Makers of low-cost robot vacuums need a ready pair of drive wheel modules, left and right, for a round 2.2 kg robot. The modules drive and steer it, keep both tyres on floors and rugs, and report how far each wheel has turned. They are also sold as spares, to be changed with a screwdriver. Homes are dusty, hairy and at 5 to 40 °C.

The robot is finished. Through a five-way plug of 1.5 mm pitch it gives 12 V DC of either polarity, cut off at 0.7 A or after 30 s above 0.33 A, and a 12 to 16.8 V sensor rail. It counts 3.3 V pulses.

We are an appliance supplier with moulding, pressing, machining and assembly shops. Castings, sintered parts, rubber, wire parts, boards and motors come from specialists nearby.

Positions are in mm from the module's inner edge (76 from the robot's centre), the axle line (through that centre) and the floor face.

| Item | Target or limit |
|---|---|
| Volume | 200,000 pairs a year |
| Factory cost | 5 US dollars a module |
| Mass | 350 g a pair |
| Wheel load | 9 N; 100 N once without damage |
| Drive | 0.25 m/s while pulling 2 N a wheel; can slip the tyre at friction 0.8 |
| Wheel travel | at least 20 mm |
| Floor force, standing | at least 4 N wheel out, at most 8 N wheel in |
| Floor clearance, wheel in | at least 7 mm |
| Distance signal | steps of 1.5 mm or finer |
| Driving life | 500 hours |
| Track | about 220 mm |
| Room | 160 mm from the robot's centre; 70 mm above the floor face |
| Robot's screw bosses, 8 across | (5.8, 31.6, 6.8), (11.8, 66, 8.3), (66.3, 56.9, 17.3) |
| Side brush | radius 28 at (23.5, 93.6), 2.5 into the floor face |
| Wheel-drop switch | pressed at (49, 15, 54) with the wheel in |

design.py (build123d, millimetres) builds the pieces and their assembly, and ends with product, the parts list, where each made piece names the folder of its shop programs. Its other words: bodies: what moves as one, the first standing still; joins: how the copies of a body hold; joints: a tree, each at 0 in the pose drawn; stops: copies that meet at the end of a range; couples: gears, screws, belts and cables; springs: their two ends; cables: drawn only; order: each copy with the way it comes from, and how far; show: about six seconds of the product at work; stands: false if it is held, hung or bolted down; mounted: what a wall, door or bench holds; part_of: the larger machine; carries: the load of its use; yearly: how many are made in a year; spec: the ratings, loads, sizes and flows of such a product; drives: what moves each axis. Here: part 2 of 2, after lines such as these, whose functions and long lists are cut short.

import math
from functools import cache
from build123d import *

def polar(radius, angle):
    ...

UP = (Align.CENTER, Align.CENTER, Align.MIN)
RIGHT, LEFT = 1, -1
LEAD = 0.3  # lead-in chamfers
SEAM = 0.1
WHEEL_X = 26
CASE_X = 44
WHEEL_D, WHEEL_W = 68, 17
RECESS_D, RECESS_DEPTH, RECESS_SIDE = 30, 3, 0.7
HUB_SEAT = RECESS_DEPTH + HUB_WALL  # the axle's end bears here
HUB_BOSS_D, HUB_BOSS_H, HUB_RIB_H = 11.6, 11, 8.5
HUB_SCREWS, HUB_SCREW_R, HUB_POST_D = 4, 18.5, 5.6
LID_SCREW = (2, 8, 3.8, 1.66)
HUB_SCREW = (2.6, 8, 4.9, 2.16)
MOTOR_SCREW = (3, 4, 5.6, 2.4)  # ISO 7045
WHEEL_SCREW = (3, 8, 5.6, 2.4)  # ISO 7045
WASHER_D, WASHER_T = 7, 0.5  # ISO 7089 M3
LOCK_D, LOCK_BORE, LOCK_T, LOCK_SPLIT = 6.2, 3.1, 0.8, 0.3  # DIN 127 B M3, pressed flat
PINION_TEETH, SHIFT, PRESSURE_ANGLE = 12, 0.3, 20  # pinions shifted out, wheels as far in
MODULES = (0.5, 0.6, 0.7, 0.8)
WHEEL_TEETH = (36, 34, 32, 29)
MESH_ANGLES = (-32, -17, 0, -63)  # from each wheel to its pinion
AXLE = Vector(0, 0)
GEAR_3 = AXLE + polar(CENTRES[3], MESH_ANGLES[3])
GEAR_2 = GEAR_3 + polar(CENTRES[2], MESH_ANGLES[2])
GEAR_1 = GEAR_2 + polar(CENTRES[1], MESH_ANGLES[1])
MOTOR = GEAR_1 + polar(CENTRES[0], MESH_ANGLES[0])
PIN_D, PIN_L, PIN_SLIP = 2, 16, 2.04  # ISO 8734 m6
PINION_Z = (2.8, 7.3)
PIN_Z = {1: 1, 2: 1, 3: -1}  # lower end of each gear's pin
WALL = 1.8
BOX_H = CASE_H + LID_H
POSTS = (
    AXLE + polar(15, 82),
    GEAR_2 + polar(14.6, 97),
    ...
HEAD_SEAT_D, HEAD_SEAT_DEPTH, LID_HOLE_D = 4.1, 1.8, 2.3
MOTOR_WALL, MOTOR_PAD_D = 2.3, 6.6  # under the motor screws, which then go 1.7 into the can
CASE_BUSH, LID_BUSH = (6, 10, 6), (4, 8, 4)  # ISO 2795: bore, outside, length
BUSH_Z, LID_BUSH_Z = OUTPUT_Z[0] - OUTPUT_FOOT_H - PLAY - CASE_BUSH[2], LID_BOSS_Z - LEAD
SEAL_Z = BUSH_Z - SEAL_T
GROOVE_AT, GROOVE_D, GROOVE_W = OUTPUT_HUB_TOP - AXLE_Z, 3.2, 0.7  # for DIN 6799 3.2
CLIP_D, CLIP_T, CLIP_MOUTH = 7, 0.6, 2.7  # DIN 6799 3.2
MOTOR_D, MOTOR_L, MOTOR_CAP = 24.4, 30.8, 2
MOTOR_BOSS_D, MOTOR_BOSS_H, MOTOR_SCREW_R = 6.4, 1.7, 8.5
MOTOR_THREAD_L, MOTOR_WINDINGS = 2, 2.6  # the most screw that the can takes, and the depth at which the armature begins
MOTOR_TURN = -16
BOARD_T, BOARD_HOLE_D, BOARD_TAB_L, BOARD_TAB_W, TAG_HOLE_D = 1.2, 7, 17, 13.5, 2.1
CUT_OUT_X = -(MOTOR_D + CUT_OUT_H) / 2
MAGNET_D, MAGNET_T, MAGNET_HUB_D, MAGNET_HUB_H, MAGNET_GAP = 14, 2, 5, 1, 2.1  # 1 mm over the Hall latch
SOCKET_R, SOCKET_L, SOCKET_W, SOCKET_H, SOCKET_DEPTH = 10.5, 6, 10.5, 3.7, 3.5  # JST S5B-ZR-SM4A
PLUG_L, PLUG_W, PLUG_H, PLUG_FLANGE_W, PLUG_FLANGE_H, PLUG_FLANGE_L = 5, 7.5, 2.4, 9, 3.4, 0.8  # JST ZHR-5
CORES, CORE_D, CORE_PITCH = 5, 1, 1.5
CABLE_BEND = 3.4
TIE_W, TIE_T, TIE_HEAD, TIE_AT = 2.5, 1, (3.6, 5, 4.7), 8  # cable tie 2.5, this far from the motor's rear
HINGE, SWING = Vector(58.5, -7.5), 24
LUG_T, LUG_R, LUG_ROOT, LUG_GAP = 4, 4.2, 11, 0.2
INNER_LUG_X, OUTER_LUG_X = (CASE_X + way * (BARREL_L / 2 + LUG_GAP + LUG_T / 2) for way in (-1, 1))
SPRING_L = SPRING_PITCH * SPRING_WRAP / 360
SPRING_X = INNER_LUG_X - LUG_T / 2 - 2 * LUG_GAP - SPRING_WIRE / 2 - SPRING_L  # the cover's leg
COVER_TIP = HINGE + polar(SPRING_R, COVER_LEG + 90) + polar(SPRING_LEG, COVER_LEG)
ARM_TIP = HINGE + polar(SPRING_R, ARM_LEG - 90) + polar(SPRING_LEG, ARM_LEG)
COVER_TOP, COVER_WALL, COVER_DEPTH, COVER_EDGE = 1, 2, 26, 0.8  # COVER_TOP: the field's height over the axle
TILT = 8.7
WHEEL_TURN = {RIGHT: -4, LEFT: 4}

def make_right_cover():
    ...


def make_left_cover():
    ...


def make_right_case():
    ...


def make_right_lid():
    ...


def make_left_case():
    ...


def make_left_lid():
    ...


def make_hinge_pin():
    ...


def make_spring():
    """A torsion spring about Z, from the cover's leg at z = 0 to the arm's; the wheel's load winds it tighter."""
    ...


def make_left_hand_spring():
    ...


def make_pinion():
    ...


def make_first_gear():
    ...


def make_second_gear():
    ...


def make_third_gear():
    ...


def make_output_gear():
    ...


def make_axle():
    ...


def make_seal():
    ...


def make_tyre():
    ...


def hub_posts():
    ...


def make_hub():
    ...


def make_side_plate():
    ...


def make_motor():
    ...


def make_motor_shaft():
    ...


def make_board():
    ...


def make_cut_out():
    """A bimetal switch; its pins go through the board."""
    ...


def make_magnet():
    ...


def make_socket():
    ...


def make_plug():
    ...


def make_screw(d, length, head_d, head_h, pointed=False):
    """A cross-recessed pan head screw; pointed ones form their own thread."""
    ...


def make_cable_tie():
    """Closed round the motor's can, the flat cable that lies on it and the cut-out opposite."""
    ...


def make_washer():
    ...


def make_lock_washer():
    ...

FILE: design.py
def make_bush(bore_d, outside, length):
    with BuildPart() as bush:
        Cylinder(outside / 2, length, align=UP)
        Hole(bore_d / 2)
        chamfer(bush.edges().filter_by(GeomType.CIRCLE), LEAD)
    return bush.part


def make_gear_pin():
    with BuildPart() as pin:
        Cylinder(PIN_D / 2, PIN_L, align=UP)
        chamfer(pin.edges().filter_by(GeomType.CIRCLE), 0.15)
    return pin.part


def make_clip():
    with BuildPart() as clip:
        with BuildSketch():
            Circle(CLIP_D / 2)
            Circle(GROOVE_D / 2, mode=Mode.SUBTRACT)
            Polygon((0, -CLIP_MOUTH / 2), (1.5, -CLIP_MOUTH / 2), (CLIP_D / 2, -2), (CLIP_D / 2, 2), (1.5, CLIP_MOUTH / 2), (0, CLIP_MOUTH / 2), align=None, mode=Mode.SUBTRACT)
            with Locations(polar(1.5, 115), polar(1.5, -115)):
                Circle(1, mode=Mode.SUBTRACT)
        extrude(amount=CLIP_T)
    return clip.part


# ---------------------------------------------------------------- places

SIDES, NAMES = (RIGHT, LEFT), {RIGHT: "right", LEFT: "left"}
POSE = Location((0, 0, WHEEL_D / 2), (TILT, 0, 0))


def on_cover(side):
    return POSE * Location((side * SEAM, 0, COVER_TOP))


def on_arm(side, at=AXLE, z=0, turn=0, flip=False):
    """A place on the arm; z from the case's face, outboard. flip: the piece's Z points inboard."""
    frame = Plane((side * (SEAM + CASE_X), 0, 0), x_dir=(0, 1, 0), z_dir=(side, 0, 0)).location
    return POSE * frame * Location((at.X, side * at.Y, z), (0, 0, side * turn)) * Rotation(180 * flip, 0, 0)


def on_wheel(side, at=AXLE, z=0, flip=False):
    """A place on the wheel; z from the hub's outer face."""
    return on_arm(side, at.rotate(Axis.Z, WHEEL_TURN[side]), WHEEL_X - CASE_X + z, WHEEL_TURN[side], flip)


def on_board(side, x=0, z=0):
    return on_arm(side, MOTOR, -MOTOR_L, MOTOR_TURN, True) * Location((x, 0, z))


def meshed(side, stage):
    """The turn at which a stage's pinion has a gap facing its wheel's tooth."""
    wheel = WHEEL_TURN[side] if stage == len(MODULES) - 1 else meshed(side, stage + 1)
    way = MESH_ANGLES[stage]
    return (way + 180 + 180 / PINION_TEETH - (wheel - way) * WHEEL_TEETH[stage] / PINION_TEETH) % (360 / PINION_TEETH)


def spot(side, at, x):
    """The point at (in the arm's plane), x from the cover's straight edge."""
    return on_arm(side, at, x - CASE_X).position


def direction(x, y=0, z=0):
    """A direction in the covers' frame."""
    return list(Vector(x, y, z).rotate(Axis.X, TILT))


def board_plug(side):
    return on_board(side, PLUG_END.X, PLUG_END.Z)


# The cable turns back from its plug and passes under the tie: radius from the motor, height over its rear, heading
PLUG_END = Vector(SOCKET_R + SOCKET_L - SOCKET_DEPTH + PLUG_L, 0, BOARD_T + SOCKET_H / 2)
ON_CAN = (MOTOR_D + CORE_D) / 2
RELIEF_WAY = (
    (PLUG_END + (CABLE_BEND, 0, -CABLE_BEND), (0, 0, -1)),
    (PLUG_END + (-1, 0, -2 * CABLE_BEND), (-1, 0, 0)),
    (Vector(ON_CAN, 0, TIE_W / 4 - TIE_AT), (0, 0, -1)),
    (Vector(ON_CAN, 0, -TIE_W / 2 - TIE_AT), (0, 0, -1)),
    (Vector(ON_CAN + CABLE_BEND, 0, -TIE_W / 2 - TIE_AT - CABLE_BEND), (1, 0, 0)),
)

# Each cable as it lies, to its free plug: point, heading, and the roll of the ribbon (0 flat, 90 on edge); leads swing with the arm
LEADS = {
    RIGHT: [((29, 77, 10.5), (0.7, 1, -0.4), 85)],
    LEFT: [((-21, 73.5, 13), (1, 0.8, -0.1), 95), ((-14, 82, 11), (-0.1, 1, -0.2), 135)],
}
LOOPS = {
    RIGHT: [((58, 82, 3.2), (1, -0.1, 0), 70), ((70, 78, 2.8), (1, -0.9, 0), 45), ((74, 67, PLUG_FLANGE_H / 2), (0.1, -1, 0), 0)],
    LEFT: [((-24, 94, 8.5), (-1, 0.6, -0.1), 120), ((-34, 97.5, 7), (-1, 0.1, -0.2), 70), ((-47, 96.5, 5), (-1, -0.3, -0.1), 60), ((-59, 91, 3), (-1, -0.7, -0.1), 45), ((-67, 82, PLUG_FLANGE_H / 2), (-0.7, -1, 0), 0)],
}


def free_plug(side):
    at, heading, _ = LOOPS[side][-1]
    return Plane(at, x_dir=-Vector(heading), z_dir=(0, 0, 1)).location


def cores(side):
    """From the board's plug to the robot's."""
    out, arm = [], f"{NAMES[side]} arm"
    for k in range(CORES):
        lane = k - (CORES - 1) / 2
        start = board_plug(side) * Location((0, lane * CORE_PITCH * side, 0))
        through = [[arm, start.position, start.x_axis.direction]]
        for at, heading in RELIEF_WAY:
            place = on_board(side) * Plane(at + (0, lane * CORE_D * side, 0), z_dir=heading).location
            through.append([arm, place.position, place.z_axis.direction])
        for point in LEADS[side] + LOOPS[side]:
            at, heading, roll = Vector(point[0]), Vector(point[1]).normalized(), point[2]
            across = heading.cross(Vector(0, 0, 1)).normalized().rotate(Axis((0, 0, 0), heading), roll)
            through.append([arm if point in LEADS[side] else "covers", at + across * lane * (CORE_PITCH if point is LOOPS[side][-1] else CORE_D), heading])
        out.append({"d": CORE_D, "finish": "black plastic", "through": through})
    return out


if __name__ == "__main__":
    tyre, hub, side_plate, axle, seal, lock_washer = make_tyre(), make_hub(), make_side_plate(), make_axle(), make_seal(), make_lock_washer()
    pinion, first_gear, second_gear, third_gear, output_gear = make_pinion(), make_first_gear(), make_second_gear(), make_third_gear(), make_output_gear()
    motor, shaft, board, magnet, socket, plug = make_motor(), make_motor_shaft(), make_board(), make_magnet(), make_socket(), make_plug()
    hinge_pin, gear_pin, clip, washer, tie = make_hinge_pin(), make_gear_pin(), make_clip(), make_washer(), make_cable_tie()
    cut_out = make_cut_out()
    case_bush, lid_bush = make_bush(*CASE_BUSH), make_bush(*LID_BUSH)
    lid_screw, hub_screw = make_screw(*LID_SCREW, True), make_screw(*HUB_SCREW, True)
    motor_screw, wheel_screw = make_screw(*MOTOR_SCREW), make_screw(*WHEEL_SCREW)
    assembly = Compound(children=[
        on_cover(RIGHT) * make_right_cover(),  # Right cover-1
        on_cover(LEFT) * make_left_cover(),  # Left cover-1
        on_arm(RIGHT) * make_right_case(),  # Right gear case-1
        on_arm(LEFT) * make_left_case(),  # Left gear case-1
        on_arm(RIGHT) * make_right_lid(),  # Right gear lid-1
        on_arm(LEFT) * make_left_lid(),  # Left gear lid-1
        *[on_arm(s, post, BOX_H - HEAD_SEAT_DEPTH) * lid_screw for s in SIDES for post in POSTS],  # Lid screw
        *[on_arm(s, HINGE, INNER_LUG_X - LUG_T / 2 - CASE_X - 0.05) * hinge_pin for s in SIDES],  # Hinge pin
        on_arm(RIGHT, HINGE, SPRING_X - CASE_X) * make_spring(),  # Spring-1
        on_arm(LEFT, HINGE, SPRING_X - CASE_X) * make_left_hand_spring(),  # Left-hand spring-1
        *[on_arm(s, MOTOR, 0, MOTOR_TURN) * motor for s in SIDES],  # Motor
        *[on_arm(s, MOTOR) * shaft for s in SIDES],  # Motor shaft
        *[on_arm(s, MOTOR + polar(MOTOR_SCREW_R, MOTOR_TURN + a), MOTOR_WALL) * motor_screw for s in SIDES for a in (90, -90)],  # Motor screw
        *[on_board(s) * board for s in SIDES],  # Encoder board
        *[on_board(s, CUT_OUT_X) * cut_out for s in SIDES],  # Thermal cut-out
        *[on_board(s, 0, BOARD_T + MAGNET_GAP) * magnet for s in SIDES],  # Magnet disc
        *[on_board(s, SOCKET_R + SOCKET_L, BOARD_T + SOCKET_H / 2) * socket for s in SIDES],  # Socket
        *[board_plug(s) * plug for s in SIDES],  # Plug
        *[free_plug(s) * plug for s in SIDES],  # Plug
        *[on_board(s, 0, -TIE_AT) * tie for s in SIDES],  # Cable tie
        *[on_arm(s, MOTOR, PINION_Z[0], meshed(s, 0)) * pinion for s in SIDES],  # Pinion
        *[on_arm(s, GEAR_1, 0, meshed(s, 1)) * first_gear for s in SIDES],  # First gear
        *[on_arm(s, GEAR_2, 0, meshed(s, 2)) * second_gear for s in SIDES],  # Second gear
        *[on_arm(s, GEAR_3, 0, meshed(s, 3)) * third_gear for s in SIDES],  # Third gear
        *[on_arm(s, AXLE, 0, WHEEL_TURN[s]) * output_gear for s in SIDES],  # Output gear
        *[on_arm(s, at, PIN_Z[k]) * gear_pin for s in SIDES for k, at in ((1, GEAR_1), (2, GEAR_2), (3, GEAR_3))],  # Gear pin
        *[on_arm(s, AXLE, BUSH_Z) * case_bush for s in SIDES],  # Case bush
        *[on_arm(s, AXLE, LID_BUSH_Z) * lid_bush for s in SIDES],  # Lid bush
        *[on_arm(s, AXLE, SEAL_Z) * seal for s in SIDES],  # Felt seal
        *[on_wheel(s, AXLE, HUB_SEAT) * axle for s in SIDES],  # Axle
        *[on_wheel(s, AXLE, HUB_SEAT + GROOVE_AT + (GROOVE_W - CLIP_T) / 2) * clip for s in SIDES],  # E-clip
        *[on_wheel(s) * hub for s in SIDES],  # Hub
        *[on_wheel(s, AXLE, WHEEL_W / 2) * tyre for s in SIDES],  # Tyre
        *[on_wheel(s) * side_plate for s in SIDES],  # Side plate
        *[on_wheel(s, post, HUB_BOSS_H + WALL) * hub_screw for s in SIDES for post in hub_posts()],  # Hub screw
        *[on_wheel(s, AXLE, RECESS_DEPTH, True) * washer for s in SIDES],  # Washer
        *[on_wheel(s, AXLE, RECESS_DEPTH - WASHER_T, True) * lock_washer for s in SIDES],  # Lock washer
        *[on_wheel(s, AXLE, RECESS_DEPTH - WASHER_T - LOCK_T, True) * wheel_screw for s in SIDES],  # Wheel screw
    ])

# ---------------------------------------------------------------- product

MOTOR_NAME = "brushed DC motor 370, 12 V, 5600 rpm, 18 mN m and 1.06 A at stall, shaft at both ends, knurled in front"
SPRINGS = {RIGHT: "Spring-1", LEFT: "Left-hand spring-1"}


def copies(side, *pieces):
    """One module's copies of these pieces; (piece, count) where it has several."""
    out = []
    for piece in pieces:
        name, count = (piece, 1) if isinstance(piece, str) else piece
        if name in ("cover", "gear case", "gear lid"):
            out.append(f"{NAMES[side].title()} {name}-1")
        else:
            out += [f"{name}-{SIDES.index(side) * count + k + 1}" for k in range(count)]
    return out


def robot_plug(side):
    return f"Plug-{len(SIDES) + SIDES.index(side) + 1}"


def bodies(side):
    name = NAMES[side]
    return {
        f"{name} arm": copies(side, "gear case", "gear lid", ("Lid screw", len(POSTS)), "Motor", ("Motor screw", 2), "Encoder board", "Thermal cut-out", "Socket", "Plug", "Cable tie", ("Gear pin", 3), "Case bush", "Lid bush", "Felt seal"),
        f"{name} wheel": copies(side, "Axle", "Output gear", "E-clip", "Hub", "Tyre", "Side plate", ("Hub screw", HUB_SCREWS), "Washer", "Lock washer", "Wheel screw"),
        f"{name} third gear": copies(side, "Third gear"),
        f"{name} second gear": copies(side, "Second gear"),
        f"{name} first gear": copies(side, "First gear"),
        f"{name} rotor": copies(side, "Motor shaft", "Pinion", "Magnet disc"),
    }


def joins(side):
    # Hinge pin and motor shaft are knurled; bushes and gear pins are also shut in at both ends
    pressed = [("Hinge pin", "cover"), ("Case bush", "gear case"), ("Lid bush", "gear lid"), ("Output gear", "Axle"), ("Pinion", "Motor shaft"), ("Magnet disc", "Motor shaft")]
    return [
        *([*copies(side, *pair), "press"] for pair in pressed),
        *([pin, *copies(side, "gear case"), "press"] for pin in copies(side, ("Gear pin", 3))),
        [*copies(side, "Plug", "Socket"), "press"],  # held by the connector's friction lock, and unplugs by hand
        [*copies(side, "Cable tie", "Motor"), "tie"],
        [*copies(side, "E-clip", "Axle"), "snap"],
        [*copies(side, "Encoder board", "Motor"), "solder"],
        [*copies(side, "Socket", "Encoder board"), "solder"],
        [*copies(side, "Thermal cut-out", "Encoder board"), "solder"],
    ]


TRAIN = (("rotor", MOTOR, "Pinion"), ("first gear", GEAR_1, "First gear"), ("second gear", GEAR_2, "Second gear"), ("third gear", GEAR_3, "Third gear"), ("wheel", AXLE, "Output gear"))


def joints(side):
    name = NAMES[side]
    swing = {"name": f"{name} swing", "type": "hinge", "on": "covers", "moves": f"{name} arm", "at": spot(side, HINGE, CASE_X), "axis": [1, 0, 0], "range": [0, SWING]}
    return [swing, *({"name": f"{name} {body}", "type": "hinge", "on": f"{name} arm", "moves": f"{name} {body}", "at": spot(side, at, CASE_X + WALL), "axis": [1, 0, 0]} for body, at, _ in reversed(TRAIN))]


def couples(side):
    name = NAMES[side]
    return [
        {"follows": f"{name} {TRAIN[k][0]}", "drive": f"{name} {TRAIN[k + 1][0]}", "ratio": -WHEEL_TEETH[k] / PINION_TEETH, "between": copies(side, TRAIN[k][2], TRAIN[k + 1][2])}
        for k in reversed(range(len(MODULES)))
    ]


def steps(side):
    name, outboard, inboard = NAMES[side], [side, 0, 0], [-side, 0, 0]

    def put(way, travel, *pieces):
        return {"put": copies(side, *pieces), "from": way, "travel": travel}

    def group(title, *inner):
        return {"group": f"{name} {title}", "steps": list(inner)}

    def fit(title, way, travel):
        return {"put": [f"@{name} {title}"], "from": way, "travel": travel}

    clip_way = on_wheel(side).x_axis.direction * -6
    return [
        group("board", {"put": copies(side, "Encoder board")}, put(inboard, 6, "Socket"), put(outboard, 16, "Thermal cut-out")),
        group("motor", {"put": copies(side, "Motor", "Motor shaft")}, put(outboard, 16, "Pinion"), fit("board", inboard, 10), put(inboard, 8, "Magnet disc")),
        group("lid", {"put": copies(side, "gear lid")}, put(inboard, 10, "Lid bush")),
        group("wheel", {"put": copies(side, "Hub")}, put(outboard, 20, "Tyre"), put(outboard, 10, "Side plate"), put(outboard, 16, ("Hub screw", HUB_SCREWS))),
        group(
            "arm",
            {"put": copies(side, "gear case")},
            put(outboard, 22, "Felt seal"),
            put(outboard, 20, "Case bush"),
            put(outboard, 20, ("Gear pin", 3)),
            fit("motor", inboard, 30),
            put(outboard, 20, ("Motor screw", 2)),
            put(inboard, 35, "Axle"),
            put(outboard, 18, "Output gear"),
            {"put": copies(side, "E-clip"), "path": [list(clip_way), [side * 12, 0, 0]]},
            put(outboard, 16, "First gear"),
            put(outboard, 18, "Third gear"),
            put(outboard, 14, "Second gear"),  # teeth and pins then get 1 g of plastic-safe grease
            fit("lid", outboard, 10),
            put(outboard, 16, ("Lid screw", len(POSTS))),
            fit("wheel", inboard, 40),
            put(inboard, 20, "Washer"),
            put(inboard, 20, "Lock washer"),
            put(inboard, 22, "Wheel screw"),
            put(list(board_plug(side).x_axis.direction), 10, "Plug"),
            {"put": copies(side, "Cable tie"), "in_place": "tied"},
        ),
        group(
            "module",
            {"put": copies(side, "cover")},
            {"put": [SPRINGS[side]], "from": direction(0, -0.5, -1), "travel": 30},
            fit("arm", direction(0, -0.5, -1), 70),  # setting the arm in winds the spring up
            put(inboard, 60, "Hinge pin"),
        ),
        fit("module", outboard, 80),
        {"put": [robot_plug(side)], "from": [0, 1, 0], "travel": 30},
    ]


BLACK, GLOSS, WHITE = "#1d1e1c plastic", "#0e0f0e plastic", "#f1efe6 plastic"

# Supply, the same for each module, all through its five-core cable (AWG 26, JST ZH, 1 A a way):
#   ways 1 and 5: motor, from the robot's H-bridge on its fused 14.4 V pack, 12 V mean, 0.18 A running, cut off at 0.7 A;
#     the robot also stops a dragged wheel that draws over 0.33 A for 30 s
#     a PTC on the board (holds 0.75 A, trips at 1.5 A) passes the peak when warm, and opens on a shorted motor
#     a bimetal cut-out in series with it lies on the motor's can, and opens at 80 to 90 C
#   ways 2 and 4: switched pack rail (12 to 16.8 V) and ground for the Hall latch, 5 mA
#   way 3: pulses to the robot's 3.3 V counter input, 2.6 to 3.6 V high, 4 a motor turn
# There is no brake or stop button: the robot shorts the motor, and cuts it on overcurrent or lost pulses.
# The wheel-drop switch and its wires are the robot's, in the roof of its wheel well: the gear case's striker holds it shut, and leaves it as the wheel drops.
product = {
    "name": "Robot vacuum drive wheel modules, left and right",
    "yearly": 200000,
    "part_of": "robot vacuum cleaner",
    "pieces": {
        "Right cover": {"folder": "right_cover", "material": "ABS", "finish": BLACK},
        "Left cover": {"folder": "left_cover", "material": "ABS", "finish": BLACK},
        "Right gear case": {"folder": "right_case", "material": "ABS", "finish": GLOSS},
        "Left gear case": {"folder": "left_case", "material": "ABS", "finish": GLOSS},
        "Right gear lid": {"folder": "right_lid", "material": "ABS", "finish": GLOSS},
        "Left gear lid": {"folder": "left_lid", "material": "ABS", "finish": GLOSS},
        "Hub": {"folder": "hub", "material": "ABS", "finish": BLACK},
        "Side plate": {"folder": "side_plate", "material": "ABS", "finish": BLACK},
        "Tyre": {"folder": "tyre", "material": "rubber NR", "finish": "#5f636b rubber"},
        "Pinion": {"folder": "pinion", "material": "brass C360", "finish": "brass"},
        "First gear": {"folder": "first_gear", "material": "PA6", "finish": "#ebe3c4 plastic"},
        "Second gear": {"folder": "second_gear", "material": "acetal (POM)", "finish": WHITE},
        "Third gear": {"folder": "third_gear", "material": "acetal (POM)", "finish": WHITE},
        "Output gear": {"folder": "output_gear", "material": "acetal (POM)", "finish": WHITE},
        "Axle": {"folder": "axle", "material": "free-cutting steel 11SMnPb30", "finish": "nickel"},
        "Hinge pin": {"folder": "hinge_pin", "material": "cold-heading steel C10C", "finish": "zinc steel"},
        "Spring": {"folder": "spring", "material": "spring steel", "finish": "steel"},
        "Left-hand spring": {"folder": "left_hand_spring", "material": "spring steel", "finish": "steel"},
        "Felt seal": {"folder": "seal", "material": "felt", "finish": "grey felt"},
        "Encoder board": {"folder": "board", "material": "FR4", "finish": "green plastic"},
        "Motor": {"bought": MOTOR_NAME, "material": "steel", "finish": "zinc steel", "grams": 50, "threads": [
            {"male": False, "d": MOTOR_SCREW[0], "pitch": 0.5, "from": [0, y, 0], "to": [0, y, -MOTOR_THREAD_L]} for y in (MOTOR_SCREW_R, -MOTOR_SCREW_R)]},
        "Motor shaft": {"bought": MOTOR_NAME, "material": "steel", "finish": "steel", "grams": 1.1},
        "Magnet disc": {"bought": "encoder magnet disc 14 x 2, bore 2, bonded ferrite, 8 poles", "material": "ferrite", "finish": "dark grey plastic", "grams": 1.2},
        "Thermal cut-out": {"bought": "bimetal thermal cut-out 12 x 6 x 3 with two pins, opens at 80 to 90 C and closes again when cool, 2 A at 24 V DC", "material": "PA6", "finish": BLACK, "grams": 0.5},
        "Socket": {"bought": "JST S5B-ZR-SM4A socket, 5 ways, 1 A", "material": "PA6", "finish": "#e6dfc4 plastic", "grams": 0.3},
        "Plug": {"bought": "JST ZHR-5 plug with crimp contacts, 5 ways, 1 A", "material": "PA6", "finish": "#f0ecd8 plastic", "grams": 0.15},
        "Cable tie": {"bought": "nylon ratchet tie, 2.5 wide and 120 long, pulled tight round motor and flat cable", "material": "PA6", "finish": BLACK, "grams": 0.25},
        "Gear pin": {"bought": "hardened dowel pin 2 m6 x 16, steel, ISO 8734", "material": "steel", "finish": "steel", "grams": 0.39},
        "Case bush": {"bought": "sintered bronze bush 6 x 10 x 6", "material": "sintered bronze SINT-A50, oil-soaked", "finish": "bronze, brass-coloured", "grams": 1.99},  # both with a synthetic oil that ABS bears
        "Lid bush": {"bought": "sintered bronze bush 4 x 8 x 4", "material": "sintered bronze SINT-A50, oil-soaked", "finish": "bronze, brass-coloured", "grams": 1},
        "E-clip": {"bought": "DIN6799 3.2"},
        "Lid screw": {"bought": "TAPPING 2x8", "finish": "zinc steel"},
        "Hub screw": {"bought": "TAPPING 2.6x8", "finish": "zinc steel"},
        "Motor screw": {"bought": "ISO7045 M3x4", "finish": "zinc steel"},  # with a nylon locking patch
        "Wheel screw": {"bought": "ISO7045 M3x8", "finish": "nickel"},  # the axle's flats carry the torque; with a nylon locking patch
        "Washer": {"bought": "ISO7089 M3", "finish": "nickel"},
        "Lock washer": {"bought": "spring lock washer M3, DIN 127 B, 3.1 x 6.2 x 0.8", "material": "spring steel", "finish": "nickel", "grams": 0.114},
    },
    "bodies": {"covers": [copy for s in SIDES for copy in (*copies(s, "cover", "Hinge pin"), robot_plug(s))], **bodies(RIGHT), **bodies(LEFT)},
    "joins": [join for s in SIDES for join in joins(s)],
    "joints": [joint for s in SIDES for joint in joints(s)],
    "stops": [{"joint": f"{NAMES[s]} swing", "at": at, "between": copies(s, "gear case", "cover")} for s in SIDES for at in (0, SWING)],
    "couples": [couple for s in SIDES for couple in couples(s)],
    # 2.7 mN m running and 12 at the current limit, through 54.8 : 1 at 90% a mesh, less 8 mN m for felt and bushes; 82 rpm is 0.29 m/s
    "drives": [{"joint": f"{NAMES[s]} wheel", "by": copies(s, "Motor", "Motor shaft"), "rated": 0.089, "peak": 0.42, "speed": 492, "brake": False} for s in SIDES],
    "springs": [{"copy": SPRINGS[s], "from": ["covers", spot(s, COVER_TIP, SPRING_X)], "to": [f"{NAMES[s]} arm", spot(s, ARM_TIP, SPRING_X + SPRING_L)]} for s in SIDES],
    "cables": [core for s in SIDES for core in cores(s)],
    "order": [step for s in SIDES for step in steps(s)],
    "show": [
        {"move": {"right swing": SWING, "left swing": SWING}, "seconds": 1},
        {"move": {"right wheel": 540, "left wheel": 540}, "seconds": 1.5, "steady": True},
        {"move": {"right swing": 8, "right wheel": 720, "left wheel": 720}, "seconds": 0.7, "steady": True},
        {"move": {"right swing": SWING, "right wheel": 900, "left wheel": 900}, "seconds": 0.7, "steady": True},
        {"move": {"right wheel": 1260, "left wheel": 540}, "seconds": 1.3},
        {"move": {"right swing": 0, "left swing": 0}, "seconds": 1},
    ],
    "carries": [{"on": copies(s, "Tyre"), "newtons": 9} for s in SIDES],  # each wheel's share of a 2.2 kg robot
    "stands": False,
    "mounted": ["Right cover-1", "Left cover-1"],
    "spec": {"grams": 310, "volts": 12},
}
